Hello,

We sell kits for model vehicles, walking robots and school projects. Stalled loads damage the servos we buy now, and their output shafts work loose. Please design a standard-size hobby servo for us. We need 200,000 a year.

It drops into our existing panels: an opening of 42 x 21 mm, with four screws on a 49.5 x 10 mm pattern, in rubber bushes that need 4.5 mm holes. Keep it within 60 mm over the mounting, 32 mm below the panel's top face and 20 mm above it. With its lead it may weigh 75 g. Our horns have a 25-tooth spline, 5.9 mm across, and an M3 screw.

At 6 V we need a stall torque of 17 kg cm (1.67 N m), and 60° in 0.14 s without load. Customers hang the full 17 kg on a 10 mm horn, so the shaft also takes that pull sideways. It must bear such a stall for a few seconds, and 0.55 N m for minutes. Free play at the horn should stay under 1.5°.

The supply is 4.8 to 6 V. Pulses of 800 to 2200 µs, repeated at 50 Hz, should command at least 150° of travel. The lead must be at least 240 mm long, with a three-way plug for 0.64 mm square pins at 2.54 mm, supply in the middle.

It works at -20 to 60 °C, in dry and sometimes dusty places. It needn't be waterproof.

Regards

**Design reasoning**

**What a stall does to a small gearbox**

The worst case is 17 kg on a 10 mm horn: 1.67 N m, and 167 N sideways at the spline. The panel's opening sets the body at 40.7 x 20.5 mm, which leaves about 18.1 mm inside the gear room. The last wheel can therefore be barely 18 mm across. At its pitch radius of 8.4 mm, the stall puts 1.67 / 0.0084 = 199 N on its teeth. That force and the side pull size most of the pieces.

**Folding the train onto two pins**

A small brushed motor runs fast and weak. I take a 17 x 21 mm can with 8.5 mN m at stall and 22,000 rpm free, which needs a reduction near 280:1.

Three equal stages would need 6.5:1 each. With a 10-tooth pinion of module 0.6, the last wheel would be 39 mm across, so I use four: 51/9 x 49/11 x 36/9 x 28/10 = 282.7. Strung out in a line, their centres would span 9 + 9 + 9 + 11.4 = 38.4 mm. Motor and last wheel would add 17 mm, far past a 42 mm opening. So the gears go back and forth between two pins, one over the motor and one 9 mm from it. Motor and output are then 20.4 mm apart.

The second gear would collide with the motor pinion's place. It becomes a hat over a moulded bridge, which covers the motor pinion and carries the hat's pin.

With the train's efficiency taken as 70%, stall torque is 8.5 x 282.7 x 0.7 = 1,680 mN m. Free speed is 22,000 / 282.7 = 78 rpm, or 60° in 0.129 s. If the train's friction raises the current from 0.2 to 0.3 A, the motor slows by 3%, to 0.133 s. A winding for 20,200 rpm would take 0.144 s by the same sum, which is too slow.

**Teeth that hold 199 N**

On a face of 4.4 mm and module 0.6, the load gives 199 / (4.4 x 0.6) = 75 MPa before the tooth's form is counted. Plastic wheels fail there. Wheels A and B and the output wheel are brass C360. Wheel C and the three pinions on the pins are 42CrMo4, bought at 30 HRC so that no quench distorts their fine bores. I estimate root stress at up to 0.8 of yield in the brass wheels and half in wheel C. Fatigue is yet to be worked out. The output wheel's flanks see more pressure than brass bears elastically, and will bed in. That adds free play and stays open: this gear, cut with shaft and spline from one free-machining bar, needs a harder metal.

The slow meshes use a 25° pressure angle for thicker roots. Positive shift strengthens the small pinions, and equal negative shift in the wheels keeps the centre distances standard.

**Pins in a nylon case**

The two meshes of gear C push its pin the same way, with about 300 N. The deck takes some 125 N of it and the top case 170 N. At most the 2.08 mm pin bends by 125 N x 5.5 mm, which is about 780 MPa over its 0.88 mm³ section modulus. Hardened 100Cr6 bears that; mild steel would bend.

Straight into the deck, the pin would press on nylon with 125 / (2.08 x 0.7) = 86 MPa. A brass bush 6.5 mm across brings that to 27 MPa. A second bush steadies the top.

**Keeping the output shaft upright**

Two bearings side by side above the wheel would be compact. But wheel C reaches in close to the shaft, so they would have to sit above it. At 3.2 mm apart, the teeth alone would then load the lower one with 199 x 9.6 / 3.2 = 600 N, past the 440 N static rating of an R188. I put an R188 above the wheel and an MR106 below, 13.7 mm apart. Horn and mesh together then give at most 360 N above and 180 N below, against ratings of 440 and 220 N.

The outer rings press onto moulded beads. The journals slip into the inner rings with 0.01 mm of play, so no assembly force goes through the balls. The shaft's hubs, between the inner rings, keep both bearings in.

The spline's neck is 5.3 mm across round the M3 hole. In torsion it sees 1,670 / 26 = 64 MPa. The side pull bends it with 27 MPa, together 114 MPa against a yield near 310 MPa, with the groove's notch still to be added.

**Reading the angle and ending the travel**

A potentiometer with its own gears would add play that the control can't see. Mine sits under the output shaft, joined by a nylon key with beads that take up the play. Its body turns in its pocket to set neutral, and a washer-head screw clamps it.

A hardened pin in the output wheel, at 5.9 mm radius, meets two lugs on the deck at ±90°. Pulses command about 165°, so 7.5° remain at each end. At stall the pin takes 1.67 / 0.0059 = 283 N. Whether the nylon lugs bear it must be calculated before release.

**Case, board and lead**

The three case pieces weigh about 13 g in PA6-GF30. Aluminium, twice as dense, would add 13 g and break the mass limit. At 200,000 a year, moulding also forms the bridge, seats, ribs and lugs at once. It asks for draft, walls near 1 mm, and seats tuned in the mould. The top case parts under its ears, and the middle case's long screw holes are cored from both ends.

Pins are cut from wire, hardened and ground. Gears and bushes are turned from bar, and the gears hobbed. Wheels A, B and C are pressed onto knurled pinions, whose bores are sized afterwards because the knurl closes them.

The board lies beside the motor, below the potentiometer. It compares the command pulse with one timed by the potentiometer, and drives the motor through four transistors. It also reads the motor's mean current across a shunt. After 5 s above 1.5 A, just over what 0.55 N m takes, it switches the motor off until the supply is cut. Without this, and with no fuse, a horn that stays jammed would keep 22 W in the motor, which can burn fingers or start a fire. The lead leaves at the lower seam through a rubber grommet held between middle case and cover. It is about 270 mm long with its plug.

**Building it, and opening it again**

1. Press deck bush, hat pin and lower bearing into the middle case. Fit potentiometer and motor from below; the motor is glued.
2. Slide gear A under the bridge and press the centre pin through it. Add gear B, the output and gear C, then grease.
3. Fit the top case with its bush and bearing. The lips, 3.2 mm tall, guide it before the pins enter their last 2.45 and 2.25 mm.
4. Solder the wires, set neutral, seat board and grommet, close the cover and drive four 2 x 32 mm screws from below.

The same screws open it for a new gear or board, though gear A comes out only once the centre pin is drawn. The potentiometer's wires have a loop, so the board lifts out. The glued motor isn't meant to be replaced.

**Check against the brief**

- Panel, screws (4.5 mm holes at 49.5 x 10 mm) and plug pitch: met. The grommet's flange passes too (40.7 + 0.9 = 41.6 mm), and its soft sleeve bends.
- Horn: the spline and thread have the right sizes; the horn's grip on hobbed teeth is to be tested.
- Size: met. 54.5 mm over the ears, 28.3 mm below the panel's face with the screw heads, 16.6 mm above.
- Mass: met by estimate, 63 g plus 4 g of lead.
- Stall torque: not shown. The 1.68 N m calculated rests on the 70% and leaves out the voltage lost in lead and board, so the motor needs more torque. To be tested.
- Speed: 0.133 s by the sum, but with a guessed friction; above 0.14 s, the winding must change. The motor's speed and heat are to be tested. The plug's 3.5 A contacts fall short of the stall current of 3.7 A and need a higher rating.
- Stall for seconds: the bearings hold. The motor takes 22 W, which heats its 20 g by about 2.4 K a second, and its winding faster, until the board switches it off after 5 s. To be tested.
- 0.55 N m for minutes: not shown. Holding still at about 1.3 A, the motor turns 7.8 W into heat, some 50 K a minute before cooling. It needs a way out for that heat, or a more efficient motor; heat to be tested.
- Free play: the teeth alone give 0.43°, and about 1° is expected with pins and moulded centres. To be tested, since a last centre 0.1 mm too wide adds 0.6°. The output's bearing seats still lack a position tolerance for it.
- Travel: 165° nominal; each end may stray by an estimated 4°, which still leaves 157°. To be tested.
- Lead: met, 270 mm.
- Supply: whether the board works at 4.8 V is to be worked out; torque and speed fall with the voltage.
- Temperature and dust: to be tested. The bearings are open and the seams unsealed. The upper bearing needs a dust seal, not drawn yet.

Weak spots: there is no clutch. Pulses well outside 800 to 2200 µs drive the output into a stop at full speed and can strip teeth, until the board is made to ignore them. There is no fuse; a shorted transistor would defeat the cut-off, so one must be added. There is no brake either, so it holds only while power and pulses last.

The board's cut-off ends a jam after 5 s, but a hung load then comes down. The buyer must say whether it may. The cut-off's 5 s and 1.5 A are to be confirmed by heat tests. A load just below that limit can keep 9 W in the motor for as long as it lasts, which may still overheat it, so it needs a thermal cut-out as well.

design.py (build123d, millimetres) builds the pieces and their assembly, and ends with product, the parts list, where each made piece names the folder of its shop programs. Its other words: bodies: what moves as one, the first standing still; joins: how the copies of a body hold; joints: a tree, each at 0 in the pose drawn; stops: copies that meet at the end of a range; couples: gears, screws, belts and cables; cables: drawn only; order: each copy with the way it comes from, and how far; show: about six seconds of the product at work; stands: false if it is held, hung or bolted down; mounted: what a wall, door or bench holds; yearly: how many are made in a year; spec: the ratings, loads, sizes and flows of such a product; drives: what moves each axis; tools: tool points with their payload; tolerances: datums, sizes and fits that matter, by piece. Part 1 of 2:

FILE: design.py
"""1501MG: a standard-size analog servo with metal gears and two ball bearings."""

from math import acos, cos, pi, radians, sin, tan
from typing import NamedTuple

from build123d import *


# ---- Case. Heights (_Z) count from its base, which the screw heads lift off the table.
LENGTH, WIDTH, HEIGHT = 40.7, 20.5, 39.5
CORNER_R = 1.1
DRAFT = 0.5
WALL, FLOOR = 1.0, 1.2
FIT = 0.05  # play a side at lips and seats
BEARING_BAND, BUSH_BAND, PIN_BAND = [-0.04, 0.07], [-0.07, 0.01], [-0.03, 0.04]  # to which the moulds are tuned at the seats' diameters
MESH_ZONE = 0.12  # and at the places of the first mesh's two seats
END_PLAY = 0.2  # for what lies between two mouldings, so that it never holds them apart
CRUSH_R, CRUSH_GRIP = 0.4, 0.1  # beads that take up the play of a moulded seat; their interference
LEAD_IN, INSIDE_R = 0.3, 0.3
LOWER_SEAM_Z, UPPER_SEAM_Z = 4.8, 26.2
SEAM_BREAK = 0.1
TAPER = (UPPER_SEAM_Z - LOWER_SEAM_Z) * tan(radians(DRAFT))  # by which the middle case narrows, a side
COVER_DRAFT, COVER_EDGE_R = 1.5, 0.4

# ---- Top case
SHOULDER_Z, SHOULDER_EDGE_R = 35.3, 0.2
TIER_Z, TIER_INSET = 35.7, 0.65
PLATEAU_Z, PLATEAU_R, PLATEAU_X = 37.5, 9.35, -15.3
BEVEL_H, BEVEL_W, RAMP_W, PLATEAU_EDGE_R = 1.3, 0.9, 1.4, 0.4
BLEND_R = 0.2  # at the roots of steps and ears, and on the edges of ears and ribs
STEP_D, STEP_Z, BOSS_D, STEP_EDGE_R = 13.9, 38.5, 11.4, 0.3
SHAFT_HOLE_D = 6.3
LABEL_X, LABEL_L, LABEL_W, LABEL_R, LABEL_T = -5.0, 15.0, 14.6, 1.2, 0.15
LABEL_GAP = 0.15
EAR_SPAN, EAR_W, EAR_Z, EAR_T, EAR_R = 54.5, 18.3, 26.8, 2.5, 1.2
MOUNT_X, MOUNT_Y, MOUNT_D, MOUNT_SLOT = 49.5, 10.0, 4.5, 2.8  # standard servo mounting pattern; the panel's opening is 42 x 21, to pass the grommet
EAR_RIB_W, EAR_RIB_H = 1.4, 1.5
VAULT_Z, VAULT_R, VAULT_X = 36.2, 8.35, -13.6  # the room under the plateau

# ---- Case screws: thread-forming, for plastics
SCREW_X, SCREW_Y = 36.2, 16.0
SCREW_D, SCREW_L, SCREW_PITCH = 2.0, 32.0, 0.9
HEAD_D, HEAD_H, HEAD_RIM_H, HEAD_TOP_D, HEAD_SINK = 3.8, 1.66, 0.9, 2.6, 0.2
PILOT_D, PILOT_END_Z, CLEAR_D, PILLAR_R = 1.6, 33.5, 2.2, 2.1


# ---- Gear train, 282.7 : 1
class Teeth(NamedTuple):
    module: float
    count: int
    shift: float
    pressure_angle: float = 20
    backlash: float = 0

    @property
    def pitch_r(self):
        return self.module * self.count / 2

    @property
    def tip_r(self):
        return self.pitch_r + self.module * (1 + self.shift)

    @property
    def root_r(self):
        return self.pitch_r - self.module * (1.25 - self.shift)


def stage(module, pinion, wheel, shift, backlash, angle=20):
    """A pinion and its wheel; their shifts cancel, so the centre distance stays the standard one."""
    return Teeth(module, pinion, shift, angle), Teeth(module, wheel, -shift, angle, backlash)


# At stall the tooth roots, with their notch, bear 0.8 of yield in the brass wheels and 0.5 in the steel wheel C.
FAST_BACKLASH, SLOW_BACKLASH = 0.05, 0.04  # room for the moulded centres to stray; less where the output feels it
MOTOR_PINION, WHEEL_A = stage(0.3, 9, 51, 0.45, FAST_BACKLASH)  # module 0.3 is the finest hob
PINION_A, WHEEL_B = stage(0.3, 11, 49, 0.45, FAST_BACKLASH)
PINION_B, WHEEL_C = stage(0.4, 9, 36, 0.2, SLOW_BACKLASH, 25)
PINION_C, OUTPUT_WHEEL = stage(0.6, 10, 28, 0.3, SLOW_BACKLASH, 25)
OUTPUT_X = 10.1
CENTRE_X = OUTPUT_X - OUTPUT_WHEEL.pitch_r - PINION_C.pitch_r
MOTOR_X = CENTRE_X - WHEEL_A.pitch_r - MOTOR_PINION.pitch_r  # the hat pin stands over the motor
TRAVEL = 90

# ---- Middle case
DECK_Z, DECK_T = 23.1, 1.0  # the deck lies above DECK_Z over the motor, and below it under the output
DECK_STEP_X = 3.4
LIP_T, LIP_H, LOW_LIP_H, LOW_LIP_L = 0.9, 3.2, 0.5, 8.4  # the lips find the top case before the pins do; they are low round the output wheel
BRIDGE_D, BRIDGE_Z = 6.6, 26.1
RIB_T = 1.0
CRADLE_END_Z, CRADLE_ANGLE, CRADLE_T = 8.6, 45, 1.1
STOP_LUG_L, STOP_LUG_Y, STOP_CRADLE = 2.8, 5.35, 0.6

# ---- Compound gears, from the deck upward
GEAR_GAP, GEAR_PLAY = 0.3, 0.15  # between wheels that overlap; end play
THRUST = 0.1  # by which a pinion's stub stands out of its wheel, and a bush out of its seat
PRESS = 0.08  # by which a straight knurl is larger than its bore
EDGE = 0.1  # chamfer of small turned edges
WHEEL_A_T, WHEEL_B_T, OUTPUT_WHEEL_T, WHEEL_C_T = 0.8, 1.3, 4.4, 2.0
WHEEL_A_BORE, WHEEL_B_BORE, WHEEL_C_BORE = 2.7, 2.6, 4.7
WHEEL_A_Z = DECK_Z + DECK_T + 2 * THRUST
WHEEL_B_Z = WHEEL_A_Z + WHEEL_A_T + GEAR_GAP
OUTPUT_Z = WHEEL_B_Z + WHEEL_B_T + GEAR_GAP
HAT_TOP_Z = OUTPUT_Z + OUTPUT_WHEEL_T
WHEEL_C_Z = HAT_TOP_Z + GEAR_GAP
TRAIN_TOP_Z = WHEEL_C_Z + WHEEL_C_T + GEAR_GAP  # pinion B's end, so that its boss clears wheel C
HAT_D, HAT_HOLLOW_D, HAT_WEB = 9.8, 7.4, 2.0
PINION_A_FACE = OUTPUT_Z - WHEEL_A_Z - WHEEL_A_T
PINION_B_FACE = TRAIN_TOP_Z - HAT_TOP_Z
PINION_C_FACE = WHEEL_C_Z - OUTPUT_Z
PINION_A_STUB, PINION_B_STUB, PINION_C_STUB = WHEEL_A_T + THRUST, HAT_WEB + THRUST, WHEEL_C_T + THRUST
PINION_A_MOUTH, PINION_B_MOUTH, PINION_C_MOUTH = 0.2, 0.25, 0.3  # lead-ins for the pins, as large as the walls allow
MOTOR_PINION_Z, MOTOR_PINION_FACE, MOTOR_PINION_BORE, MOTOR_PINION_MOUTH = 24.15, 1.7, 1.5, 0.2

# ---- Gear pins, pressed into the deck's side and steadied by the top case
CENTRE_BORE, HAT_BORE, PIN_PLAY, PIN_END = 2.1, 1.5, 0.02, 0.3
CENTRE_PIN_D, HAT_PIN_D = CENTRE_BORE - PIN_PLAY, HAT_BORE - PIN_PLAY
PIN_TOP_Z, HAT_PIN_L = 36.4, 9.5
CENTRE_PIN_L, SOCKET_END_Z = PIN_TOP_Z - DECK_Z, PIN_TOP_Z + END_PLAY
HAT_BOSS_D, HAT_PIN_GRIP = 3.8, 0.01

# ---- Brass bushes, which spread the centre pin's 300 N into the nylon
DECK_BUSH_SEAT, DECK_BUSH_L, DECK_BUSH_BORE = 6.5, DECK_T + THRUST, CENTRE_PIN_D - 0.01
TOP_BUSH_Z = WHEEL_C_Z + PINION_C_STUB + GEAR_PLAY
TOP_BUSH_SEAT, TOP_BUSH_L = 4.4, SOCKET_END_Z - TOP_BUSH_Z
BUSH_END, BUSH_GRIP = 0.15, 0.04  # the grip of their straight knurl


# ---- Ball bearings, 13.7 apart: the outer rings are pressed into the case, the shaft slips into the inner ones
# A stall on a horn of 1 cm loads them with 180 and 360 N; their static ratings are 220 and 440 N.
class Bearing(NamedTuple):
    bore: float
    d: float
    width: float
    inner_ring_d: float
    outer_ring_bore: float


LOWER_BEARING, UPPER_BEARING = Bearing(6.0, 10.0, 2.5, 7.1, 8.9), Bearing(6.35, 12.7, 3.175, 8.2, 10.9)  # MR106 and R188, open
LOWER_BEARING_Z, UPPER_BEARING_Z = DECK_Z - LOWER_BEARING.width, TRAIN_TOP_Z
JOURNAL_PLAY, RING_RELIEF, CAGE_SET = 0.01, 0.2, 0.2
SEAT_BEADS = 6  # in the moulded seats

# ---- Output gear
SPLINE_TEETH, SPLINE_D, SPLINE_ROOT_D = 25, 5.9, 5.5  # 25T servo spline, with straight flanks
SPLINE_TIP_LAND, SPLINE_ROOT_LAND = 0.1, 0.2
SPLINE_L, SPLINE_TOP_Z, SPLINE_CHAMFER = 3.2, 43.4, 0.4
NECK_D, NECK_W = 5.3, 0.5  # into which its flutes run out
HORN_THREAD, HORN_THREAD_PITCH = 3.0, 0.5  # M3, for the horn's screw
HORN_THREAD_L, HORN_DRILL_L = 5.0, 6.8
LOWER_HUB_D, UPPER_HUB_D, JOURNAL_CONE = 6.7, 7.3, 0.4  # the hubs end at the inner rings
SHAFT_END_Z = LOWER_BEARING_Z + THRUST
STOP_PIN_D, STOP_PIN_L, STOP_PIN_HOLE = 2.02, 8.0, 2.0  # pressed flush with the wheel's top
STOP_PIN_R = 5.9  # under a tooth that never meshes
KEY_L, KEY_W, KEY_H, KEY_GRIP = 4.4, 3.0, 2.6, 0.02

# ---- Motor
MOTOR_D, MOTOR_L, MOTOR_SHAFT_D, MOTOR_KNURL_D = 17.0, 21.0, 1.5, 1.54
MOTOR_BUSH_D, MOTOR_BUSH_H = 4.0, 0.9
MOTOR_TAG_Y, MOTOR_TAG_H = 7.0, 1.0

# ---- Potentiometer: it is turned in its pocket to set neutral, and then clamped by its screw
POT_D, POT_H, POT_Z, POT_PROUD = 12.0, 4.5, LOWER_BEARING_Z - FLOOR, 0.2
POT_SHAFT_D, POT_FLATS, POT_SHAFT_HOLE = 2.5, 1.2, 4.0
POT_TAG_X, POT_TAG_PITCH, POT_TAG_H = 4.0, 2.5, 1.8
POT_SCREW_X, POT_SCREW_L, POT_BOSS_D, POT_WASHER_D = OUTPUT_X - 7.8, 4.0, 3.8, 5.6

# ---- Control board, its tall parts facing the cover
BOARD_X, BOARD_Z, BOARD_L, BOARD_W, BOARD_T = 9.2, 9.4, 19.6, 18.0, 1.0
BOARD_REST_X, BOARD_REST_Y, POST_W = (3.6, 13.5), 8.1, 1.0
BOARD_CORNER, LEAD_HOLE, POT_HOLE, PAD_PITCH = 5.2, 0.9, 0.6, 2.2
TAB_Y, TAB_H = 4.6, 1.2
LEAD_PADS = [(14.2, y) for y in (-PAD_PITCH, 0, PAD_PITCH)]  # ground, supply, signal
MOTOR_PADS = [(10.0, y) for y in (-6.2, 6.2)]
POT_PADS = [(16.8, y) for y in (-PAD_PITCH, 0, PAD_PITCH)]  # low end, wiper, high end

# ---- Lead, grommet and JR plug
CORE_D, MOTOR_WIRE_D, POT_WIRE_D = 1.3, 0.9, 0.7
NOTCH_W, NOTCH_H = 5.8, 3.2  # half in the middle case, half in the cover
LEAD_Z = LOWER_SEAM_Z
SQUEEZE = 0.1  # of the grommet's waist, by the notch and by the lead: 17% of its wall
FLANGE_W, FLANGE_H, FLANGE_T, FLANGE_R, FLANGE_EDGE_R = 7.2, 4.6, 0.9, 1.2, 0.4
SLEEVE_L, SLEEVE_SIZES = 4.2, ((6.2, 3.6), (5.3, 2.8), (4.9, 2.4))  # at its root, middle and tip
SLACK_X, SLACK_R, SLACK_Z, SLACK_DROP = 8.0, 2.4, 14.3, 1.8  # the potentiometer's wires loop back, so that the board lifts out
PLUG_L, PLUG_W, PLUG_T, PLUG_PITCH = 14.0, 7.9, 2.7, 2.54
SIDES = (-1, 0, 1)  # ground, supply and signal, across lead and plug
PLUG_CELL, PLUG_NOSE = 1.8, 0.8
CONTACT_L, CONTACT_BOX_L, CONTACT_SHEET = 11.0, 5.5, 0.2
LATCH_L, LATCH_W, LATCH_SLOT, LATCH_BARB = 4.0, 1.0, 0.3, 0.3
COIL_X, COIL_R, COIL_TURNS, COIL_PITCH, PLUG_X = 68.0, 15.5, 2, 4.1, 80.0  # the lead, 270 with its plug, lies coiled
RISE_X, RISE_Z, RISE_TWIST = 42.0, 7.4, 35


# ---------------------------------------------------------------- sketches that several pieces share
def levels(origin_z):
    """Sketch planes by their height in the case, for a piece whose origin lies at origin_z."""
    return lambda z: Plane.XY.offset(z - origin_z)


def outline(inset):
    """The case's plan, drawn in from its widest size."""
    with BuildSketch() as plan:
        RectangleRounded(LENGTH - 2 * inset, WIDTH - 2 * inset, max(CORNER_R - inset, 0.5))
    return plan.sketch


def pillars(radius):
    """The four screw pillars, each filling its corner of the case."""
    with BuildSketch() as plan:
        with GridLocations(SCREW_X + 2 * radius, SCREW_Y + 2 * radius, 2, 2):
            RectangleRounded(4 * radius, 4 * radius, radius)
    return plan.sketch


def drafted_room(inset, depth, angle=DRAFT, blend=INSIDE_R):
    """The room between walls and pillars, from its mouth at z = 0 upward, narrowing by its draft."""
    with BuildPart() as hollow:
        with BuildSketch():
            add(outline(inset))
        extrude(amount=depth, taper=angle)
        with BuildSketch(Plane.XY.offset(depth)):
            add(pillars(PILLAR_R + depth * tan(radians(DRAFT))))
        extrude(amount=-depth, taper=DRAFT, mode=Mode.SUBTRACT)
        if blend:
            fillet(top_edges(hollow), blend)
    return hollow.part


def d_shape(radius, end_x, corner_r):
    """Round about the output, square at the motor end."""
    with BuildSketch() as plan:
        with BuildLine():
            Polyline((OUTPUT_X, radius), (end_x, radius), (end_x, -radius), (OUTPUT_X, -radius))
            ThreePointArc((OUTPUT_X, -radius), (OUTPUT_X + radius, 0), (OUTPUT_X, radius))
        make_face()
        fillet(plan.vertices().group_by(Axis.X)[0], corner_r)
    return plan.sketch


def toothed(teeth):
    """Involute teeth, the first on +X."""
    alpha, tip_r = radians(teeth.pressure_angle), teeth.tip_r
    base_r = teeth.pitch_r * cos(alpha)
    start_r = max(base_r, teeth.root_r)
    thickness = teeth.module * (pi / 2 + 2 * teeth.shift * tan(alpha)) - teeth.backlash

    def half_angle(r):
        roll = acos(min(base_r / r, 1))
        return thickness / (2 * teeth.pitch_r) + tan(alpha) - alpha - tan(roll) + roll

    def point(r, angle):
        return r * cos(angle), r * sin(angle)

    radii, pitch = (start_r, (start_r + tip_r) / 2, tip_r), 2 * pi / teeth.count
    foot = half_angle(start_r)
    with BuildSketch() as plan:
        with BuildLine():
            for middle in (k * pitch for k in range(teeth.count)):
                for side in (-1, 1):
                    ThreePointArc(*(point(r, middle + side * half_angle(r)) for r in radii))
                    if start_r > teeth.root_r:
                        Line(point(teeth.root_r, middle + side * foot), point(start_r, middle + side * foot))
                ThreePointArc(*(point(tip_r, middle + side * half_angle(tip_r)) for side in (-1, 0, 1)))
                ThreePointArc(*(point(teeth.root_r, middle + a) for a in (foot, pitch / 2, pitch - foot)))
        make_face()
    return plan.sketch


def half_section(points):
    """A turned shape's section through (radius, z) points, to revolve about Z."""
    with BuildSketch(Plane.XZ) as section:
        with BuildLine():
            Polyline(*points, close=True)
        make_face()
    return section.sketch


def flatted(d, across):
    """A round shaft with two flats."""
    with BuildSketch() as plan:
        Circle(d / 2)
        Rectangle(2 * d, across, mode=Mode.INTERSECT)
    return plan.sketch


def top_edges(part):
    return part.edges().group_by(Axis.Z)[-1]


def bottom_edges(part):
    return part.edges().group_by(Axis.Z)[0]


def edges_at(part, z):
    return part.edges().filter_by(Plane.XY).filter_by_position(Axis.Z, z - 1e-3, z + 1e-3)


def circles(part, d, z):
    """The round edges of diameter d at height z."""
    return [e for e in part.edges().filter_by(GeomType.CIRCLE) if abs(2 * e.radius - d) < 1e-3 and abs(e.arc_center.Z - z) < 1e-3]


UP = (Align.CENTER, Align.CENTER, Align.MIN)
DOWN = (Align.CENTER, Align.CENTER, Align.MAX)


def crush_bead(length):
    """A bead from z = 0 to z = length, either way, where its nose leads the mating piece in."""
    with BuildPart() as bead:
        with BuildSketch():
            Circle(CRUSH_R)
        extrude(amount=length)
        chamfer(top_edges(bead) if length > 0 else bottom_edges(bead), CRUSH_R / 2)
    return bead.part


def socket(d, depth, lead_in=LEAD_IN):
    """The room for a pin, bush or ring, from its mouth at z = 0 up to its flat floor."""
    with BuildPart() as hole:
        Cylinder(d / 2, depth, align=UP)
        Cone(d / 2 + lead_in, d / 2, lead_in, align=UP)
    return hole.part


def beaded_seat(d, depth):
    """A socket whose beads give the grip, and whose wall carries the load."""
    with BuildPart() as seat:
        add(socket(d, depth))
        with Locations((0, 0, depth)):
            with PolarLocations((d - CRUSH_GRIP) / 2 + CRUSH_R, SEAT_BEADS, 180 / SEAT_BEADS):
                add(crush_bead(LEAD_IN - depth), mode=Mode.SUBTRACT)
    return seat.part


def bearing_seat(bearing):
    """The shoulder touches the outer ring only."""
    with BuildPart() as seat:
        add(beaded_seat(bearing.d, bearing.width))
        Cylinder(bearing.outer_ring_bore / 2, bearing.width + RING_RELIEF, align=UP)
    return seat.part


def lead_passage():
    """The grommet's passage for the three cores, as moulded."""
    with BuildSketch(Plane.YZ) as passage:
        SlotOverall(3 * CORE_D - 2 * SQUEEZE, CORE_D - 2 * SQUEEZE)
    return passage.sketch


# ---------------------------------------------------------------- case
def ear_ribs():
    """The sloping ribs of both ears as one bar, sunk into them; z = 0 is the ears' upper face."""
    root_x, tip_x = LENGTH / 2 - WALL / 2, EAR_SPAN / 2 - BLEND_R
    with BuildPart() as ribs:
        with BuildSketch(Plane.XZ):
            Polygon((-tip_x, -WALL), (tip_x, -WALL), (tip_x, 0), (root_x, EAR_RIB_H), (-root_x, EAR_RIB_H), (-tip_x, 0), align=None)
        extrude(amount=EAR_RIB_W / 2, both=True)
        fillet(ribs.edges().filter_by(Plane.XZ).filter_by_position(Axis.Z, EDGE, EAR_RIB_H), BLEND_R)
    return ribs.part


def make_top_case():
    """Gear cover with the mounting ears. Origin: the middle of the upper seam."""
    at = levels(UPPER_SEAM_Z)
    ceiling_z = SHOULDER_Z - FLOOR
    ear_top = EAR_Z + EAR_T - UPPER_SEAM_Z
    with BuildPart() as case:
        with BuildSketch():
            add(outline(TAPER))
        extrude(amount=EAR_Z - UPPER_SEAM_Z)
        with BuildSketch(at(EAR_Z)):  # the mould parts under the ears
            add(outline(TAPER))
        extrude(amount=SHOULDER_Z - EAR_Z, taper=DRAFT)
        fillet(top_edges(case), SHOULDER_EDGE_R)
        chamfer(bottom_edges(case), SEAM_BREAK)

        # thin tier, then the plateau with its bevel and ramp
        with BuildSketch(at(SHOULDER_Z)):
            add(d_shape(WIDTH / 2 - TIER_INSET, TIER_INSET - LENGTH / 2, CORNER_R - TIER_INSET / 2))
        extrude(amount=TIER_Z - SHOULDER_Z)
        fillet(top_edges(case), SHOULDER_EDGE_R)
        ramp = RAMP_W / (PLATEAU_Z - TIER_Z)
        for z, radius in ((TIER_Z, PLATEAU_R), (PLATEAU_Z - BEVEL_H, PLATEAU_R), (PLATEAU_Z, PLATEAU_R - BEVEL_W)):
            with BuildSketch(at(z)):
                add(d_shape(radius, PLATEAU_X + ramp * (z - TIER_Z), 1.5 * PLATEAU_EDGE_R))
        loft(ruled=True)
        fillet(top_edges(case), PLATEAU_EDGE_R)
        with BuildSketch(at(PLATEAU_Z)):
            with Locations((LABEL_X, 0)):
                RectangleRounded(LABEL_L + 2 * LABEL_GAP, LABEL_W + 2 * LABEL_GAP, LABEL_R + LABEL_GAP)
        extrude(amount=-LABEL_T, mode=Mode.SUBTRACT)

        # stepped boss round the output
        for d, foot_z, top_z in ((STEP_D, PLATEAU_Z, STEP_Z), (BOSS_D, STEP_Z, HEIGHT)):
            with BuildSketch(at(foot_z)):
                with Locations((OUTPUT_X, 0)):
                    Circle(d / 2)
            extrude(amount=top_z - foot_z)
            fillet(top_edges(case), STEP_EDGE_R)
            fillet(circles(case, d, foot_z - UPPER_SEAM_Z), BLEND_R)

        # ears, with open-sided holes and a rib each
        with BuildSketch(at(EAR_Z)):
            RectangleRounded(EAR_SPAN, EAR_W, EAR_R)
            with GridLocations(MOUNT_X, MOUNT_Y, 2, 2):
                Circle(MOUNT_D / 2, mode=Mode.SUBTRACT)
            with GridLocations(MOUNT_X + MOUNT_D, MOUNT_Y, 2, 2):
                Rectangle(MOUNT_D, MOUNT_SLOT, mode=Mode.SUBTRACT)
        extrude(amount=EAR_T)
        fillet(edges_at(case, ear_top), BLEND_R)
        with Locations((0, 0, ear_top)):
            add(ear_ribs())

        # gear room, and the vault over the upper gears
        add(drafted_room(TAPER + WALL, ceiling_z - UPPER_SEAM_Z), mode=Mode.SUBTRACT)
        with BuildSketch(at(ceiling_z)):
            add(d_shape(VAULT_R, VAULT_X, CORNER_R))
        extrude(amount=VAULT_Z - ceiling_z, taper=2 * DRAFT, mode=Mode.SUBTRACT)

        # bosses of the upper bearing and the top bush, tied by ribs to each other and to the vault's wall
        with BuildSketch(at(ceiling_z)):
            with Locations((OUTPUT_X, 0)):
                with PolarLocations(UPPER_BEARING.d / 2 + RIB_T + RIB_T / 2, 4):
                    Rectangle(2 * RIB_T, RIB_T)
        extrude(amount=VAULT_Z - ceiling_z)
        for x, d, mouth_z in ((OUTPUT_X, UPPER_BEARING.d + 2 * RIB_T, UPPER_BEARING_Z), (CENTRE_X, TOP_BUSH_SEAT + 2 * RIB_T, TOP_BUSH_Z + THRUST),
                              (MOTOR_X, HAT_BOSS_D, TRAIN_TOP_Z + GEAR_PLAY)):
            with BuildSketch(at(mouth_z)):
                with Locations((x, 0)):
                    Circle(d / 2)
            extrude(amount=VAULT_Z - mouth_z)

        # seats of bearing and bush, the shaft's hole and the hat pin's socket
        with Locations((OUTPUT_X, 0, UPPER_BEARING_Z - UPPER_SEAM_Z)):
            add(bearing_seat(UPPER_BEARING), mode=Mode.SUBTRACT)
            Cylinder(SHAFT_HOLE_D / 2, HEIGHT - UPPER_BEARING_Z, align=UP, mode=Mode.SUBTRACT)
        for x, d, mouth_z in ((CENTRE_X, TOP_BUSH_SEAT, TOP_BUSH_Z + THRUST), (MOTOR_X, HAT_PIN_D, TRAIN_TOP_Z + GEAR_PLAY)):
            with Locations((x, 0, mouth_z - UPPER_SEAM_Z)):
                add(socket(d, SOCKET_END_Z - mouth_z), mode=Mode.SUBTRACT)

        # pilot holes of the case screws
        with Locations(Plane.XY.rotated((180, 0, 0))):
            with GridLocations(SCREW_X, SCREW_Y, 2, 2):
                CounterSinkHole(PILOT_D / 2, SCREW_D / 2 + FIT, PILOT_END_Z - UPPER_SEAM_Z, 60)
    return case.part


def make_middle_case():
    """Motor and electronics room, with the gear deck on top. Origin: the middle of the lower seam."""
    at = levels(LOWER_SEAM_Z)
    deck_top_z, deck_under_z = DECK_Z + DECK_T, DECK_Z - DECK_T
    lip_inset = TAPER + WALL + FIT
    wall_y = WIDTH / 2 - TAPER - WALL / 2  # ribs run to the middle of the side walls
    cradle_r = MOTOR_D / 2 + FIT / 2
    legs_x = MOTOR_X + cradle_r * cos(radians(CRADLE_ANGLE))
    post_top_z, pocket_z = HAT_TOP_Z - PINION_B_STUB, POT_Z - POT_H + POT_PROUD
    with BuildPart() as case:
        with BuildSketch():
            add(outline(0))
        extrude(amount=UPPER_SEAM_Z - LOWER_SEAM_Z, taper=DRAFT)
        chamfer(top_edges(case) + bottom_edges(case), SEAM_BREAK)

        # four lips that guide the top case on, and the rooms above and below the deck
        with BuildSketch(at(UPPER_SEAM_Z)):
            add(outline(lip_inset))
        extrude(amount=LIP_H, taper=DRAFT)
        chamfer(top_edges(case), LEAD_IN)
        with BuildSketch(at(UPPER_SEAM_Z + LIP_H)):
            add(pillars(PILLAR_R + 3 * FIT))
        extrude(amount=-LIP_H, taper=DRAFT, mode=Mode.SUBTRACT)
        with Locations(at(UPPER_SEAM_Z + LIP_H).rotated((180, 0, 0))):
            add(drafted_room(lip_inset + LIP_T, UPPER_SEAM_Z + LIP_H - DECK_Z, blend=0), mode=Mode.SUBTRACT)
        with BuildSketch(at(UPPER_SEAM_Z + LOW_LIP_H)):
            with Locations((OUTPUT_X, 0)):
                Rectangle(LOW_LIP_L, WIDTH)
                Rectangle(WIDTH, LOW_LIP_L)
        extrude(amount=LIP_H, mode=Mode.SUBTRACT)
        add(drafted_room(WALL, DECK_Z - LOWER_SEAM_Z), mode=Mode.SUBTRACT)

        # the deck's two levels; where they overlap they make a beam for the centre pin's bush
        with BuildSketch(at(DECK_Z)):
            add(outline(TAPER + WALL / 2))
            with Locations((DECK_STEP_X, 0)):
                Rectangle(LENGTH, WIDTH, align=(Align.MAX, Align.CENTER), mode=Mode.INTERSECT)
        extrude(amount=DECK_T)
        with BuildSketch(at(deck_under_z)):
            add(outline(TAPER + WALL / 2))
            with Locations((legs_x, 0)):
                Rectangle(LENGTH, WIDTH, align=(Align.MIN, Align.CENTER), mode=Mode.INTERSECT)
            with Locations((MOTOR_X, 0)):
                Circle(cradle_r + CRADLE_T / 2, mode=Mode.SUBTRACT)
        extrude(amount=DECK_T)

        # bridge over the motor pinion, open toward gear A, with the hat pin's post
        with BuildSketch(at(deck_top_z)):
            with Locations((MOTOR_X, 0)):
                Circle(BRIDGE_D / 2)
        extrude(amount=BRIDGE_Z + FLOOR - deck_top_z, taper=2 * DRAFT)
        with BuildSketch(at(BRIDGE_Z + FLOOR)):
            with Locations((CENTRE_X, 0)):
                Circle(WHEEL_A.tip_r + LEAD_IN)
            with Locations((MOTOR_X, 0)):
                Rectangle(BRIDGE_D + WALL, BRIDGE_D + WALL, mode=Mode.INTERSECT)
        extrude(amount=deck_top_z - BRIDGE_Z - FLOOR, taper=DRAFT, mode=Mode.SUBTRACT)
        with BuildSketch(at(BRIDGE_Z)):
            with Locations((MOTOR_X, 0)):
                Circle(HAT_BOSS_D / 2)
        extrude(amount=post_top_z - BRIDGE_Z)
        with BuildSketch(at(DECK_Z)):
            with Locations((MOTOR_X, 0)):
                Circle(MOTOR_BUSH_D / 2 + FIT / 2)
        extrude(amount=BRIDGE_Z - DECK_Z, taper=DRAFT, mode=Mode.SUBTRACT)

        # seats of the hat pin and of the deck bush
        for x, d, mouth_z, floor_z, lead_in in ((MOTOR_X, HAT_PIN_D - HAT_PIN_GRIP, post_top_z, PIN_TOP_Z - HAT_PIN_L, LEAD_IN),
                                                (CENTRE_X, DECK_BUSH_SEAT, deck_top_z, DECK_Z, BUSH_END)):
            with Locations(Location((x, 0, mouth_z - LOWER_SEAM_Z), (180, 0, 0))):
                add(socket(d, mouth_z - floor_z, lead_in), mode=Mode.SUBTRACT)

        # two lugs on deck and side wall end the stop pin's track, each with a cradle of the pin's shape
        with BuildSketch(at(DECK_Z)):
            with Locations((OUTPUT_X - STOP_PIN_D / 2 + STOP_CRADLE, STOP_LUG_Y)):
                Rectangle(STOP_LUG_L, WIDTH / 2 - lip_inset - LIP_T / 2 - STOP_LUG_Y, align=(Align.MAX, Align.MIN))
            with Locations((OUTPUT_X + FIT, STOP_PIN_R)):
                Circle(STOP_PIN_D / 2 + FIT, mode=Mode.SUBTRACT)
            mirror(about=Plane.XZ)
        extrude(amount=UPPER_SEAM_Z + LOW_LIP_H - DECK_Z, dir=(0, 0, 1))

        # under the deck: the motor's cradle and ribs
        with BuildSketch(at(DECK_Z)):
            with Locations((MOTOR_X, 0)):
                Circle(cradle_r + CRADLE_T)
            with Locations((legs_x, 0)):
                Rectangle(MOTOR_D, WIDTH, align=(Align.MIN, Align.CENTER), mode=Mode.INTERSECT)
                Rectangle(CRADLE_T, 2 * wall_y, align=(Align.MIN, Align.CENTER))
            with Locations((MOTOR_X, 0)):
                Circle(cradle_r, mode=Mode.SUBTRACT)
                with GridLocations(0, cradle_r + wall_y, 1, 2):
                    Rectangle(CRADLE_T, wall_y - cradle_r)
        extrude(amount=CRADLE_END_Z - DECK_Z, taper=DRAFT)

        # ribs that keep the board on the cover's posts
        with BuildSketch(at(DECK_Z)):
            with Locations(*[(x, 0) for x in BOARD_REST_X]):
                with GridLocations(0, BOARD_REST_Y + wall_y, 1, 2):
                    Rectangle(CRADLE_T, wall_y - BOARD_REST_Y)
        extrude(amount=BOARD_Z + BOARD_T + END_PLAY - DECK_Z, taper=DRAFT)

        # a tower under the deck holds the lower bearing and, below it, the potentiometer and its screw
        for x, d in ((OUTPUT_X, POT_D + 2 * (FIT + RIB_T)), (POT_SCREW_X, POT_BOSS_D)):
            with BuildSketch(at(deck_under_z)):
                with Locations((x, 0)):
                    Circle(d / 2)
            extrude(amount=pocket_z - deck_under_z, taper=DRAFT)
        with Locations(Location((OUTPUT_X, 0, DECK_Z - LOWER_SEAM_Z), (180, 0, 0))):
            add(bearing_seat(LOWER_BEARING), mode=Mode.SUBTRACT)
            Cylinder(POT_SHAFT_HOLE / 2, DECK_Z - POT_Z, align=UP, mode=Mode.SUBTRACT)
        with Locations((OUTPUT_X, 0, pocket_z - LOWER_SEAM_Z)):
            add(socket(POT_D + 2 * FIT, POT_Z - pocket_z), mode=Mode.SUBTRACT)
        with Locations(Location((POT_SCREW_X, 0, pocket_z - LOWER_SEAM_Z), (180, 0, 0))):
            CounterSinkHole(PILOT_D / 2, SCREW_D / 2 + FIT, POT_SCREW_L + WALL, 60)

        # the grommet's notch; screw holes, cored from both ends
        half = (UPPER_SEAM_Z - LOWER_SEAM_Z) / 2
        for z, depth in ((LOWER_SEAM_Z, half), (UPPER_SEAM_Z, -half)):
            with BuildSketch(at(z)):
                with GridLocations(SCREW_X, SCREW_Y, 2, 2):
                    Circle(CLEAR_D / 2 + TAPER / 2)
            extrude(amount=depth, taper=DRAFT, mode=Mode.SUBTRACT)
        with Locations((LENGTH / 2, 0, 0)):
            Box(3 * WALL, NOTCH_W, NOTCH_H, mode=Mode.SUBTRACT)
    return case.part


def make_bottom_cover():
    """Shallow tray. Origin: the middle of its underside."""
    lean = LOWER_SEAM_Z * tan(radians(COVER_DRAFT))
    seam = Plane.XY.offset(LOWER_SEAM_Z)
    with BuildPart() as cover:
        with BuildSketch(seam):
            add(outline(0))
        extrude(amount=-LOWER_SEAM_Z, taper=COVER_DRAFT)
        fillet(bottom_edges(cover), COVER_EDGE_R)
        chamfer(top_edges(cover), SEAM_BREAK)
        with Locations(seam.rotated((180, 0, 0))):
            add(drafted_room(WALL, LOWER_SEAM_Z - WALL, COVER_DRAFT), mode=Mode.SUBTRACT)

        # tabs that locate it in the middle case, and posts that hold the board up
        tab_x, post_y = ((size - END_PLAY - POST_W) / 2 - WALL for size in (LENGTH, WIDTH))
        posts = [(x, y * post_y) for x in BOARD_REST_X for y in (-1, 1)]
        tabs = [(x * tab_x, y * TAB_Y) for x in (-1, 1) for y in (-1, 1)]
        for places, top_z, root in ((tabs, LOWER_SEAM_Z + TAB_H, (POST_W + 2 * lean, POST_W)), (posts, BOARD_Z, (POST_W, POST_W + 2 * lean))):
            with BuildSketch(Plane.XY.offset(WALL)):
                with Locations(*places):
                    Rectangle(root[0] + END_PLAY, root[1] + END_PLAY)
            extrude(amount=LOWER_SEAM_Z - SEAM_BREAK - WALL, taper=DRAFT)
            with BuildSketch(seam.offset(-SEAM_BREAK)):
                with Locations(*places):
                    Rectangle(POST_W, POST_W)
            extrude(amount=top_z - LOWER_SEAM_Z + SEAM_BREAK, taper=DRAFT)
            chamfer(top_edges(cover), LEAD_IN / 2)

        # the grommet's notch; screw holes, with a spot face for each head
        with Locations((LENGTH / 2, 0, LEAD_Z)):
            Box(3 * WALL, NOTCH_W, NOTCH_H, mode=Mode.SUBTRACT)
        with Locations(Plane.XY.rotated((180, 0, 0))):
            with GridLocations(SCREW_X, SCREW_Y, 2, 2):
                CounterBoreHole(CLEAR_D / 2, HEAD_D / 2 + FIT, HEAD_SINK, LOWER_SEAM_Z)
    return cover.part


def make_label():
    """Self-adhesive film; its print is left off."""
    with BuildPart() as label:
        with BuildSketch():
            RectangleRounded(LABEL_L, LABEL_W, LABEL_R)
        extrude(amount=LABEL_T)
    return label.part


def make_grommet():
    """Strain relief along X. Origin: on the lead's axis, in the case's outer face."""
    with BuildPart() as grommet:
        with BuildSketch(Plane.YZ):
            Rectangle(NOTCH_W + 2 * SQUEEZE, NOTCH_H + 2 * SQUEEZE)
        extrude(amount=-WALL - FIT)
        with BuildSketch(Plane.YZ):
            RectangleRounded(FLANGE_W, FLANGE_H, FLANGE_R)
        extrude(amount=FLANGE_T)
        fillet(grommet.edges().group_by(Axis.X)[-1], FLANGE_EDGE_R)
        with BuildSketch(Plane.YZ.offset(-WALL - FIT)):  # the inner flange
            RectangleRounded(FLANGE_W, FLANGE_H, FLANGE_R)
        extrude(amount=-FLANGE_T)
        for k, (width, height) in enumerate(SLEEVE_SIZES):
            with BuildSketch(Plane.YZ.offset(FLANGE_T + k * SLEEVE_L / 2)):
                RectangleRounded(width, height, FLANGE_T)
        loft()
        extrude(lead_passage(), FLANGE_T + SLEEVE_L, both=True, mode=Mode.SUBTRACT)
    return grommet.part


def spline_section():
    """V teeth with narrow lands, a flute on +X."""
    pitch = 2 * pi / SPLINE_TEETH
    root, tip = SPLINE_ROOT_LAND / SPLINE_ROOT_D, pitch / 2 - SPLINE_TIP_LAND / SPLINE_D
    corners = [(d / 2, k * pitch + angle) for k in range(SPLINE_TEETH)
               for d, angle in ((SPLINE_D, -tip), (SPLINE_ROOT_D, -root), (SPLINE_ROOT_D, root), (SPLINE_D, tip))]
    return [(r * cos(angle), r * sin(angle)) for r, angle in corners]


def shaft_profile():
    """(diameter, height in the case) from the spline's end down to the wheel."""
    journal_d, journal_top_z = UPPER_BEARING.bore - JOURNAL_PLAY, UPPER_BEARING_Z + UPPER_BEARING.width
    neck_z, shoulder_z = SPLINE_TOP_Z - SPLINE_L, UPPER_BEARING_Z - GEAR_PLAY
    return [(SPLINE_D - 2 * SPLINE_CHAMFER, SPLINE_TOP_Z), (SPLINE_D, SPLINE_TOP_Z - SPLINE_CHAMFER), (SPLINE_D, neck_z),
            (NECK_D, neck_z), (NECK_D, neck_z - NECK_W), (SPLINE_D, neck_z - NECK_W - (SPLINE_D - NECK_D) / 2),
            (SPLINE_D, journal_top_z), (journal_d, journal_top_z - JOURNAL_CONE), (journal_d, shoulder_z),
            (UPPER_HUB_D, shoulder_z), (UPPER_HUB_D, HAT_TOP_Z)]


def foot_profile():
    """(diameter, height in the case) from the wheel down to the lower journal's end."""
    journal_d = LOWER_BEARING.bore - JOURNAL_PLAY
    return [(LOWER_HUB_D, OUTPUT_Z), (LOWER_HUB_D, DECK_Z), (journal_d, DECK_Z), (journal_d, SHAFT_END_Z + LEAD_IN), (journal_d - 2 * LEAD_IN, SHAFT_END_Z)]


def make_output_gear():
    """Last wheel, shaft and spline in one. Origin: the wheel's underside."""
    at = levels(OUTPUT_Z)
    top = SPLINE_TOP_Z - OUTPUT_Z
    with BuildPart() as gear:
        revolve(half_section([(0, top), *[(d / 2, z - OUTPUT_Z) for d, z in shaft_profile() + foot_profile()], (0, SHAFT_END_Z - OUTPUT_Z)]).faces(), Axis.Z)
        extrude(toothed(OUTPUT_WHEEL), OUTPUT_WHEEL_T, dir=(0, 0, 1))

        # the spline's flutes
        with BuildSketch(at(SPLINE_TOP_Z)):
            Circle(SPLINE_D)
            Polygon(*spline_section(), align=None, mode=Mode.SUBTRACT)
        extrude(amount=-SPLINE_L - NECK_W / 2, mode=Mode.SUBTRACT)

        # tapped hole for the horn's screw
        with Locations((0, 0, top)):
            CounterSinkHole(HORN_THREAD / 2, HORN_THREAD / 2 + EDGE, HORN_THREAD_L, 90)
        drill_r = (HORN_THREAD - HORN_THREAD_PITCH) / 2
        revolve(half_section([(0, top), (0, top - HORN_DRILL_L - drill_r / tan(radians(59))), (drill_r, top - HORN_DRILL_L), (drill_r, top)]).faces(), Axis.Z, mode=Mode.SUBTRACT)

        # from below: the key's pocket and the stop pin's hole
        with BuildSketch(at(SHAFT_END_Z)):
            SlotOverall(KEY_L, KEY_W)
        extrude(amount=KEY_H, mode=Mode.SUBTRACT)
        with Locations(Location((STOP_PIN_R, 0, 0), (180, 0, 0))):
            CounterSinkHole(STOP_PIN_HOLE / 2, STOP_PIN_HOLE / 2 + EDGE, OUTPUT_WHEEL_T, 90)
    return gear.part


def make_wheel_a():
    """Thin first wheel. Origin: its underside."""
    with BuildPart() as wheel:
        extrude(toothed(WHEEL_A), WHEEL_A_T, dir=(0, 0, 1))
        with Locations((0, 0, WHEEL_A_T)):
            CounterSinkHole(WHEEL_A_BORE / 2, WHEEL_A_BORE / 2 + EDGE, WHEEL_A_T, 90)
    return wheel.part


def make_wheel_b():
    """Hat-shaped wheel that stands over the bridge. Origin: its underside."""
    top = HAT_TOP_Z - WHEEL_B_Z
    with BuildPart() as wheel:
        extrude(toothed(WHEEL_B), WHEEL_B_T, dir=(0, 0, 1))
        Cylinder(HAT_D / 2, top, align=UP)
        chamfer(top_edges(wheel), LEAD_IN)
        Cylinder(HAT_HOLLOW_D / 2, top - HAT_WEB, align=UP, mode=Mode.SUBTRACT)
        with Locations((0, 0, top)):
            CounterSinkHole(WHEEL_B_BORE / 2, WHEEL_B_BORE / 2 + EDGE, HAT_WEB, 90)
    return wheel.part


def make_wheel_c():
    """Flat steel wheel. Origin: its underside."""
    with BuildPart() as wheel:
        extrude(toothed(WHEEL_C), WHEEL_C_T, dir=(0, 0, 1))
        with Locations(Plane.XY.rotated((180, 0, 0))):
            CounterSinkHole(WHEEL_C_BORE / 2, WHEEL_C_BORE / 2 + LEAD_IN, WHEEL_C_T, 90)
    return wheel.part


def pinion(teeth, face, wheel_bore, stub, bore, stub_mouth, teeth_mouth=0):
    """Teeth above z = 0, and below it the knurled stub that bites into the wheel."""
    with BuildPart() as gear:
        extrude(toothed(teeth), face, dir=(0, 0, 1))
        Cylinder((wheel_bore + PRESS) / 2, stub, align=DOWN)
        chamfer(bottom_edges(gear), EDGE)
        with Locations(Plane.XY.offset(-stub).rotated((180, 0, 0))):
            CounterSinkHole(bore / 2, bore / 2 + stub_mouth, face + stub, 90)
        if teeth_mouth:
            chamfer(circles(gear, bore, face), teeth_mouth)
    return gear.part


def make_pinion_a():
    return pinion(PINION_A, PINION_A_FACE, WHEEL_A_BORE, PINION_A_STUB, CENTRE_BORE, EDGE, PINION_A_MOUTH)


def make_pinion_b():
    return pinion(PINION_B, PINION_B_FACE, WHEEL_B_BORE, PINION_B_STUB, HAT_BORE, PINION_B_MOUTH)


def make_pinion_c():
    return pinion(PINION_C, PINION_C_FACE, WHEEL_C_BORE, PINION_C_STUB, CENTRE_BORE, EDGE, PINION_C_MOUTH)


def make_motor_pinion():
    """Pressed on with a flat punch until it is flush with the shaft's end. Origin: its underside."""
    with BuildPart() as gear:
        extrude(toothed(MOTOR_PINION), MOTOR_PINION_FACE, dir=(0, 0, 1))
        with Locations(Plane.XY.rotated((180, 0, 0))):
            CounterSinkHole(MOTOR_PINION_BORE / 2, MOTOR_PINION_BORE / 2 + MOTOR_PINION_MOUTH, MOTOR_PINION_FACE, 90)
    return gear.part


def bush(seat, length, bore, mouth):
    """Knurled outside. The pin enters at z = 0, the face that the gear bears on."""
    with BuildPart() as ring:
        Cylinder((seat + BUSH_GRIP) / 2, length, align=UP)
        chamfer(top_edges(ring), BUSH_END)
        with Locations(Plane.XY.rotated((180, 0, 0))):
            CounterSinkHole(bore / 2, bore / 2 + mouth, length, 90)
    return ring.part


def make_deck_bush():
    return bush(DECK_BUSH_SEAT, DECK_BUSH_L, DECK_BUSH_BORE, BUSH_END)


def make_top_bush():
    return bush(TOP_BUSH_SEAT, TOP_BUSH_L, CENTRE_BORE, LEAD_IN)


def pin(d, length, end):
    """A plain pin standing on z = 0, both ends chamfered."""
    with BuildPart() as rod:
        Cylinder(d / 2, length, align=UP)
        chamfer(rod.edges().filter_by(GeomType.CIRCLE), end)
    return rod.part


def make_centre_pin():
    return pin(CENTRE_PIN_D, CENTRE_PIN_L, PIN_END)


def make_hat_pin():
    return pin(HAT_PIN_D, HAT_PIN_L, PIN_END)


def make_stop_pin():
    return pin(STOP_PIN_D, STOP_PIN_L, PIN_END)

def make_potentiometer_key():
    """Couples the output gear to the potentiometer's flats; beads outside and inside leave no backlash. Origin: its underside."""
    with BuildPart() as key:
        with BuildSketch():
            SlotOverall(KEY_L + KEY_GRIP, KEY_W + KEY_GRIP)
        extrude(amount=KEY_H)
        chamfer(top_edges(key), LEAD_IN)
        extrude(flatted(POT_SHAFT_D + END_PLAY, POT_FLATS + FIT), KEY_H, mode=Mode.SUBTRACT)
        chamfer(key.faces().sort_by(Axis.Z)[0].inner_wires()[0].edges(), 2 * EDGE)
        with GridLocations(POT_FLATS, KEY_W + CRUSH_GRIP - 2 * CRUSH_R, 2, 2):
            add(crush_bead(KEY_H - LEAD_IN))
        with Locations((0, 0, KEY_H)):
            with GridLocations(POT_FLATS, POT_FLATS - CRUSH_GRIP + 2 * CRUSH_R, 2, 2):
                add(crush_bead(LEAD_IN - KEY_H))
    return key.part


# ---------------------------------------------------------------- board
def make_control_board():
    """The bare board, its corners cut back for the pillars. Origin: the middle of its back; the parts sit on top."""
    with BuildPart() as board:
        with BuildSketch() as plan:
            Rectangle(BOARD_L, BOARD_W)
            chamfer(plan.vertices().group_by(Axis.X)[-1], BOARD_CORNER)
        extrude(amount=BOARD_T)
        with Locations((-BOARD_X, 0, BOARD_T)):
            for pads, d in ((LEAD_PADS, LEAD_HOLE), (MOTOR_PADS, LEAD_HOLE), (POT_PADS, POT_HOLE)):
                with Locations(*[(x, -y) for x, y in pads]):
                    Hole(d / 2, BOARD_T)
    return board.part


def make_motor():
    """Can with its magnets, end cap, bushes and solder tags. Origin: its front face."""
    can, magnet, cap = 0.6, 1.9, 2.0
    with BuildPart() as motor:
        Cylinder(MOTOR_D / 2, MOTOR_L, align=DOWN)
        fillet(top_edges(motor), can)
        Cylinder(MOTOR_BUSH_D / 2, MOTOR_BUSH_H, align=UP)
        chamfer(top_edges(motor), 2 * EDGE)
        with Locations((0, 0, -MOTOR_L)):
            Cylinder(MOTOR_BUSH_D / 2, MOTOR_BUSH_H, align=DOWN)
            with GridLocations(0, 2 * MOTOR_TAG_Y, 1, 2):
                Box(0.3, 1.6, MOTOR_TAG_H, align=DOWN)
        with Locations((0, 0, -can)):
            Cylinder(MOTOR_D / 2 - can - magnet, MOTOR_L - can - cap, align=DOWN, mode=Mode.SUBTRACT)
        with Locations((0, 0, MOTOR_BUSH_H)):
            Hole(MOTOR_SHAFT_D / 2 + FIT / 2, MOTOR_L + MOTOR_BUSH_H)
    return motor.part


def make_motor_rotor():
    """Shaft with a knurled end, three-pole armature and commutator. Origin: in the can's front face."""
    armature_d, armature_l, armature_z, commutator_d = 11.4, 13.0, -2.0, 3.4
    with BuildPart() as rotor:
        with Locations((0, 0, -MOTOR_L)):
            Cylinder(MOTOR_SHAFT_D / 2, MOTOR_L + MOTOR_PINION_Z - DECK_Z, align=UP)
        with Locations((0, 0, MOTOR_PINION_Z - DECK_Z)):
            Cylinder(MOTOR_KNURL_D / 2, MOTOR_PINION_FACE, align=UP)
        chamfer(top_edges(rotor), EDGE)
        with BuildSketch(Plane.XY.offset(armature_z)):
            Circle(armature_d / 2)
            with PolarLocations(armature_d / 2, 3):
                Rectangle(armature_d / 2, 1.2, mode=Mode.SUBTRACT)
        extrude(amount=-armature_l)
        with Locations((0, 0, armature_z - armature_l)):
            Cylinder(commutator_d / 2, commutator_d, align=DOWN)
    return rotor.part


def make_potentiometer():
    """Round body with three solder tags. Origin: the face that lies on the pocket's floor."""
    with BuildPart() as pot:
        Cylinder(POT_D / 2, POT_H, align=DOWN)
        chamfer(top_edges(pot), LEAD_IN)
        with Locations((POT_TAG_X, 0, -POT_H)):
            with GridLocations(0, POT_TAG_PITCH, 1, 3):
                Box(0.3, 1.2, POT_TAG_H, align=DOWN)
        Hole(POT_SHAFT_D / 2 + FIT / 2, POT_H - WALL)
    return pot.part


def make_potentiometer_shaft():
    """Origin: in the body's upper face."""
    flats_z = SHAFT_END_Z - END_PLAY - POT_Z
    with BuildPart() as shaft:
        with Locations((0, 0, WALL - POT_H)):
            Cylinder(POT_SHAFT_D / 2, POT_H - WALL + flats_z, align=UP)
        with BuildSketch(Plane.XY.offset(flats_z)):
            add(flatted(POT_SHAFT_D, POT_FLATS))
        extrude(amount=KEY_H)
        chamfer(top_edges(shaft), LEAD_IN)
    return shaft.part


def inner_ring(bearing):
    with BuildPart() as ring:
        with BuildSketch():
            Circle(bearing.inner_ring_d / 2)
            Circle(bearing.bore / 2, mode=Mode.SUBTRACT)
        extrude(amount=bearing.width)
        chamfer(circles(ring, bearing.bore, 0) + circles(ring, bearing.bore, bearing.width), EDGE)
    return ring.part


def outer_ring(bearing):
    """With its balls and cage as one band"""
    with BuildPart() as ring:
        with BuildSketch():
            Circle(bearing.d / 2)
            Circle(bearing.outer_ring_bore / 2, mode=Mode.SUBTRACT)
        extrude(amount=bearing.width)
        chamfer(circles(ring, bearing.d, 0) + circles(ring, bearing.d, bearing.width), EDGE)
        with BuildSketch(Plane.XY.offset(CAGE_SET)):
            Circle(bearing.outer_ring_bore / 2)
            Circle(bearing.inner_ring_d / 2 + FIT / 2, mode=Mode.SUBTRACT)
        extrude(amount=bearing.width - 2 * CAGE_SET)
    return ring.part


def make_bearing_inner_ring():
    return inner_ring(LOWER_BEARING)


def make_bearing_outer_ring():
    return outer_ring(LOWER_BEARING)


def make_upper_bearing_inner_ring():
    return inner_ring(UPPER_BEARING)


def make_upper_bearing_outer_ring():
    return outer_ring(UPPER_BEARING)


def tapping_screw(length, point_l, point_d, washer_d=0):
    """Pan head with a cross recess, the shank toward -Z."""
    washer_t = 0.4
    with BuildPart() as screw:
        with BuildSketch(Plane.XZ):
            with BuildLine():
                Polyline((HEAD_TOP_D / 2, HEAD_H), (0, HEAD_H), (0, -length), (point_d / 2, -length), (SCREW_D / 2, point_l - length),
                         (SCREW_D / 2, 0), (HEAD_D / 2, 0), (HEAD_D / 2, HEAD_RIM_H))
                TangentArc((HEAD_D / 2, HEAD_RIM_H), (HEAD_TOP_D / 2, HEAD_H), tangent=(0, 1))
            make_face()
        revolve(axis=Axis.Z)
        if washer_d:
            Cylinder(washer_d / 2, washer_t, align=UP)
        for plane in (Plane.XZ, Plane.YZ):
            with BuildSketch(plane):
                with Locations((0, HEAD_H)):
                    Trapezoid(SCREW_D, SCREW_D / 2, 55, rotation=180, align=(Align.CENTER, Align.MIN))
            extrude(amount=SCREW_D / 8, both=True, mode=Mode.SUBTRACT)
    return screw.part


def make_case_screw():
    return tapping_screw(SCREW_L, 0.8 * SCREW_D, 0.2 * SCREW_D)


def make_potentiometer_screw():
    """Flat-ended, so that all of its short thread grips."""
    return tapping_screw(POT_SCREW_L, EDGE, SCREW_D - 2 * EDGE, POT_WASHER_D)


def make_plug_housing():
    """JR servo plug, keyed by two chamfered edges. Origin: the middle of the end that the lead enters; it points along +X."""
    with BuildPart() as housing:
        with BuildSketch(Plane.YZ) as section:
            Rectangle(PLUG_W, PLUG_T)
            chamfer(section.vertices().group_by(Axis.Y)[-1], 0.5)
        extrude(amount=PLUG_L)
        for side, depth in ((PLUG_CELL, PLUG_L - PLUG_NOSE), (PLUG_CELL / 2, PLUG_L)):
            with BuildSketch(Plane.YZ):
                with GridLocations(PLUG_PITCH, 0, 3, 1):
                    Rectangle(side, side)
            extrude(amount=depth, mode=Mode.SUBTRACT)

        # a tongue over each cell, whose barb drops in behind the contact's box
        catch_x = PLUG_L - PLUG_NOSE - CONTACT_BOX_L - FIT
        with BuildSketch():
            with Locations(*[(catch_x - LATCH_L, k * PLUG_PITCH) for k in SIDES]):
                Rectangle(LATCH_L + 4 * LATCH_SLOT, LATCH_W + 2 * LATCH_SLOT, align=(Align.MIN, Align.CENTER))
                Rectangle(LATCH_L, LATCH_W, align=(Align.MIN, Align.CENTER), mode=Mode.SUBTRACT)
        extrude(amount=PLUG_T, mode=Mode.SUBTRACT)
        with BuildSketch(*[Plane.XZ.offset(k * PLUG_PITCH) for k in SIDES]):
            Polygon((catch_x, PLUG_CELL / 2), (catch_x - LATCH_L / 3, PLUG_CELL / 2), (catch_x, PLUG_CELL / 2 - LATCH_BARB), align=None)
        extrude(amount=LATCH_W / 2, both=True)
    return housing.part


def make_plug_contact():
    """Crimp socket for a 0.64 square pin. Origin: its nose; the open crimp barrel lies toward -X."""
    side = PLUG_CELL - FIT
    with BuildPart() as contact:
        with BuildSketch(Plane.YZ):
            Rectangle(side, side)
            Rectangle(side - 2 * CONTACT_SHEET, side - 2 * CONTACT_SHEET, mode=Mode.SUBTRACT)
        extrude(amount=-CONTACT_L)
        with Locations((-CONTACT_BOX_L, 0, 0)):
            Box(CONTACT_L, side, side, align=(Align.MAX, Align.CENTER, Align.MIN), mode=Mode.SUBTRACT)
    return contact.part


# ---------------------------------------------------------------- assembly
BASE = HEAD_H - HEAD_SINK  # the case's base over the table


def spot(x, y, z):
    """A point of the product, from its height in the case."""
    return [x, y, z + BASE]


def place(x, y, z, turn=0, flip=False):
    return Location(tuple(spot(x, y, z)), (180 * flip, 0, turn))


def half_pitch(teeth):
    """The turn that brings a gap where the first tooth was."""
    return 180 / teeth.count


if __name__ == "__main__":
    case_screw, contact = make_case_screw(), make_plug_contact()
    corners = [(x * SCREW_X / 2, y * SCREW_Y / 2) for x in (-1, 1) for y in (-1, 1)]
    assembly = Compound(children=[
        place(0, 0, LOWER_SEAM_Z) * make_middle_case(),  # Middle case-1
        place(0, 0, UPPER_SEAM_Z) * make_top_case(),  # Top case-1
        place(0, 0, 0) * make_bottom_cover(),  # Bottom cover-1
        *[place(x, y, HEAD_SINK, flip=True) * case_screw for x, y in corners],  # Case screw
        place(LABEL_X, 0, PLATEAU_Z - LABEL_T) * make_label(),  # Label-1
        place(MOTOR_X, 0, DECK_Z) * make_motor(),  # Motor-1
        place(MOTOR_X, 0, DECK_Z) * make_motor_rotor(),  # Motor rotor-1
        place(MOTOR_X, 0, MOTOR_PINION_Z) * make_motor_pinion(),  # Motor pinion-1
        place(CENTRE_X, 0, DECK_Z + DECK_BUSH_L, flip=True) * make_deck_bush(),  # Deck bush-1
        place(CENTRE_X, 0, TOP_BUSH_Z) * make_top_bush(),  # Top bush-1
        place(CENTRE_X, 0, DECK_Z) * make_centre_pin(),  # Centre pin-1
        place(MOTOR_X, 0, PIN_TOP_Z - HAT_PIN_L) * make_hat_pin(),  # Hat pin-1
        place(CENTRE_X, 0, WHEEL_A_Z) * make_wheel_a(),  # Wheel A-1
        place(CENTRE_X, 0, WHEEL_A_Z + WHEEL_A_T) * make_pinion_a(),  # Pinion A-1
        place(MOTOR_X, 0, WHEEL_B_Z) * make_wheel_b(),  # Wheel B-1
        place(MOTOR_X, 0, HAT_TOP_Z) * make_pinion_b(),  # Pinion B-1
        place(CENTRE_X, 0, WHEEL_C_Z, half_pitch(WHEEL_C)) * make_wheel_c(),  # Wheel C-1
        place(CENTRE_X, 0, WHEEL_C_Z, half_pitch(PINION_C), flip=True) * make_pinion_c(),  # Pinion C-1
        place(OUTPUT_X, 0, OUTPUT_Z) * make_output_gear(),  # Output gear-1
        place(OUTPUT_X + STOP_PIN_R, 0, HAT_TOP_Z - STOP_PIN_L) * make_stop_pin(),  # Stop pin-1
        place(OUTPUT_X, 0, LOWER_BEARING_Z) * make_bearing_inner_ring(),  # Bearing inner ring-1
        place(OUTPUT_X, 0, LOWER_BEARING_Z) * make_bearing_outer_ring(),  # Bearing outer ring-1
        place(OUTPUT_X, 0, UPPER_BEARING_Z) * make_upper_bearing_inner_ring(),  # Upper bearing inner ring-1
        place(OUTPUT_X, 0, UPPER_BEARING_Z) * make_upper_bearing_outer_ring(),  # Upper bearing outer ring-1
        place(OUTPUT_X, 0, SHAFT_END_Z) * make_potentiometer_key(),  # Potentiometer key-1
        place(OUTPUT_X, 0, POT_Z) * make_potentiometer(),  # Potentiometer-1
        place(OUTPUT_X, 0, POT_Z) * make_potentiometer_shaft(),  # Potentiometer shaft-1
        place(POT_SCREW_X, 0, POT_Z - POT_H, flip=True) * make_potentiometer_screw(),  # Potentiometer screw-1
        place(BOARD_X, 0, BOARD_Z + BOARD_T, flip=True) * make_control_board(),  # Control board-1
        place(LENGTH / 2, 0, LEAD_Z) * make_grommet(),  # Grommet-1
        Location((PLUG_X, 0, PLUG_W / 2), (90, 0, 0)) * make_plug_housing(),  # Plug housing-1
        *[Location((PLUG_X + PLUG_L - PLUG_NOSE, 0, PLUG_W / 2 + k * PLUG_PITCH), (90, 0, 0)) * contact for k in SIDES],  # Plug contact
    ])


# ---------------------------------------------------------------- product
def made(name, material, finish, **more):
    return {name: {"folder": name.lower().replace(" ", "_"), "material": material, "finish": finish, **more}}


def hinge(name, x, z, **more):
    return {"name": name, "type": "hinge", "on": "case", "moves": name, "at": spot(x, 0, z), "axis": [0, 0, 1], **more}


def mesh(follows, drive, pinion_teeth, wheel_teeth, between):
    return {"follows": follows, "drive": drive, "ratio": -wheel_teeth.count / pinion_teeth.count, "between": between}


def wire(d, colour, *points):
    """A core through (point, direction) pairs; none of them crosses a joint."""
    return {"d": d, "finish": f"{colour} plastic", "through": [["case", list(point), list(way)] for point, way in points]}


def lead_core(k, colour):
    """From its pad, through the grommet and round the coil to its contact."""
    side, out = k * CORE_D, (1, 0, 0)
    twist, plug_z = radians(RISE_TWIST), PLUG_W / 2
    coil = []
    for quarter in range(4 * COIL_TURNS + 1):
        angle, z = quarter * pi / 2, plug_z + side + COIL_PITCH * (COIL_TURNS - quarter / 4)
        coil.append(((COIL_X + COIL_R * sin(angle), COIL_R * (cos(angle) - 1), z), (cos(angle), -sin(angle), -COIL_PITCH / (2 * pi * COIL_R))))
    return wire(CORE_D, colour,
                (spot(*LEAD_PADS[k + 1], BOARD_Z), (0, 0, -1)), (spot(LENGTH / 2 - WALL - FIT - FLANGE_T, side, LEAD_Z), out),
                (spot(LENGTH / 2 + FLANGE_T + SLEEVE_L, side, LEAD_Z), out),
                (spot(RISE_X, side * cos(twist), RISE_Z + side * sin(twist)), (1, 0, (RISE_Z - LEAD_Z) / (RISE_X - EAR_SPAN / 2))),
                *coil, ((PLUG_X, 0, plug_z + k * PLUG_PITCH), out), ((PLUG_X + PLUG_L - PLUG_NOSE - CONTACT_L, 0, plug_z + k * PLUG_PITCH), out))
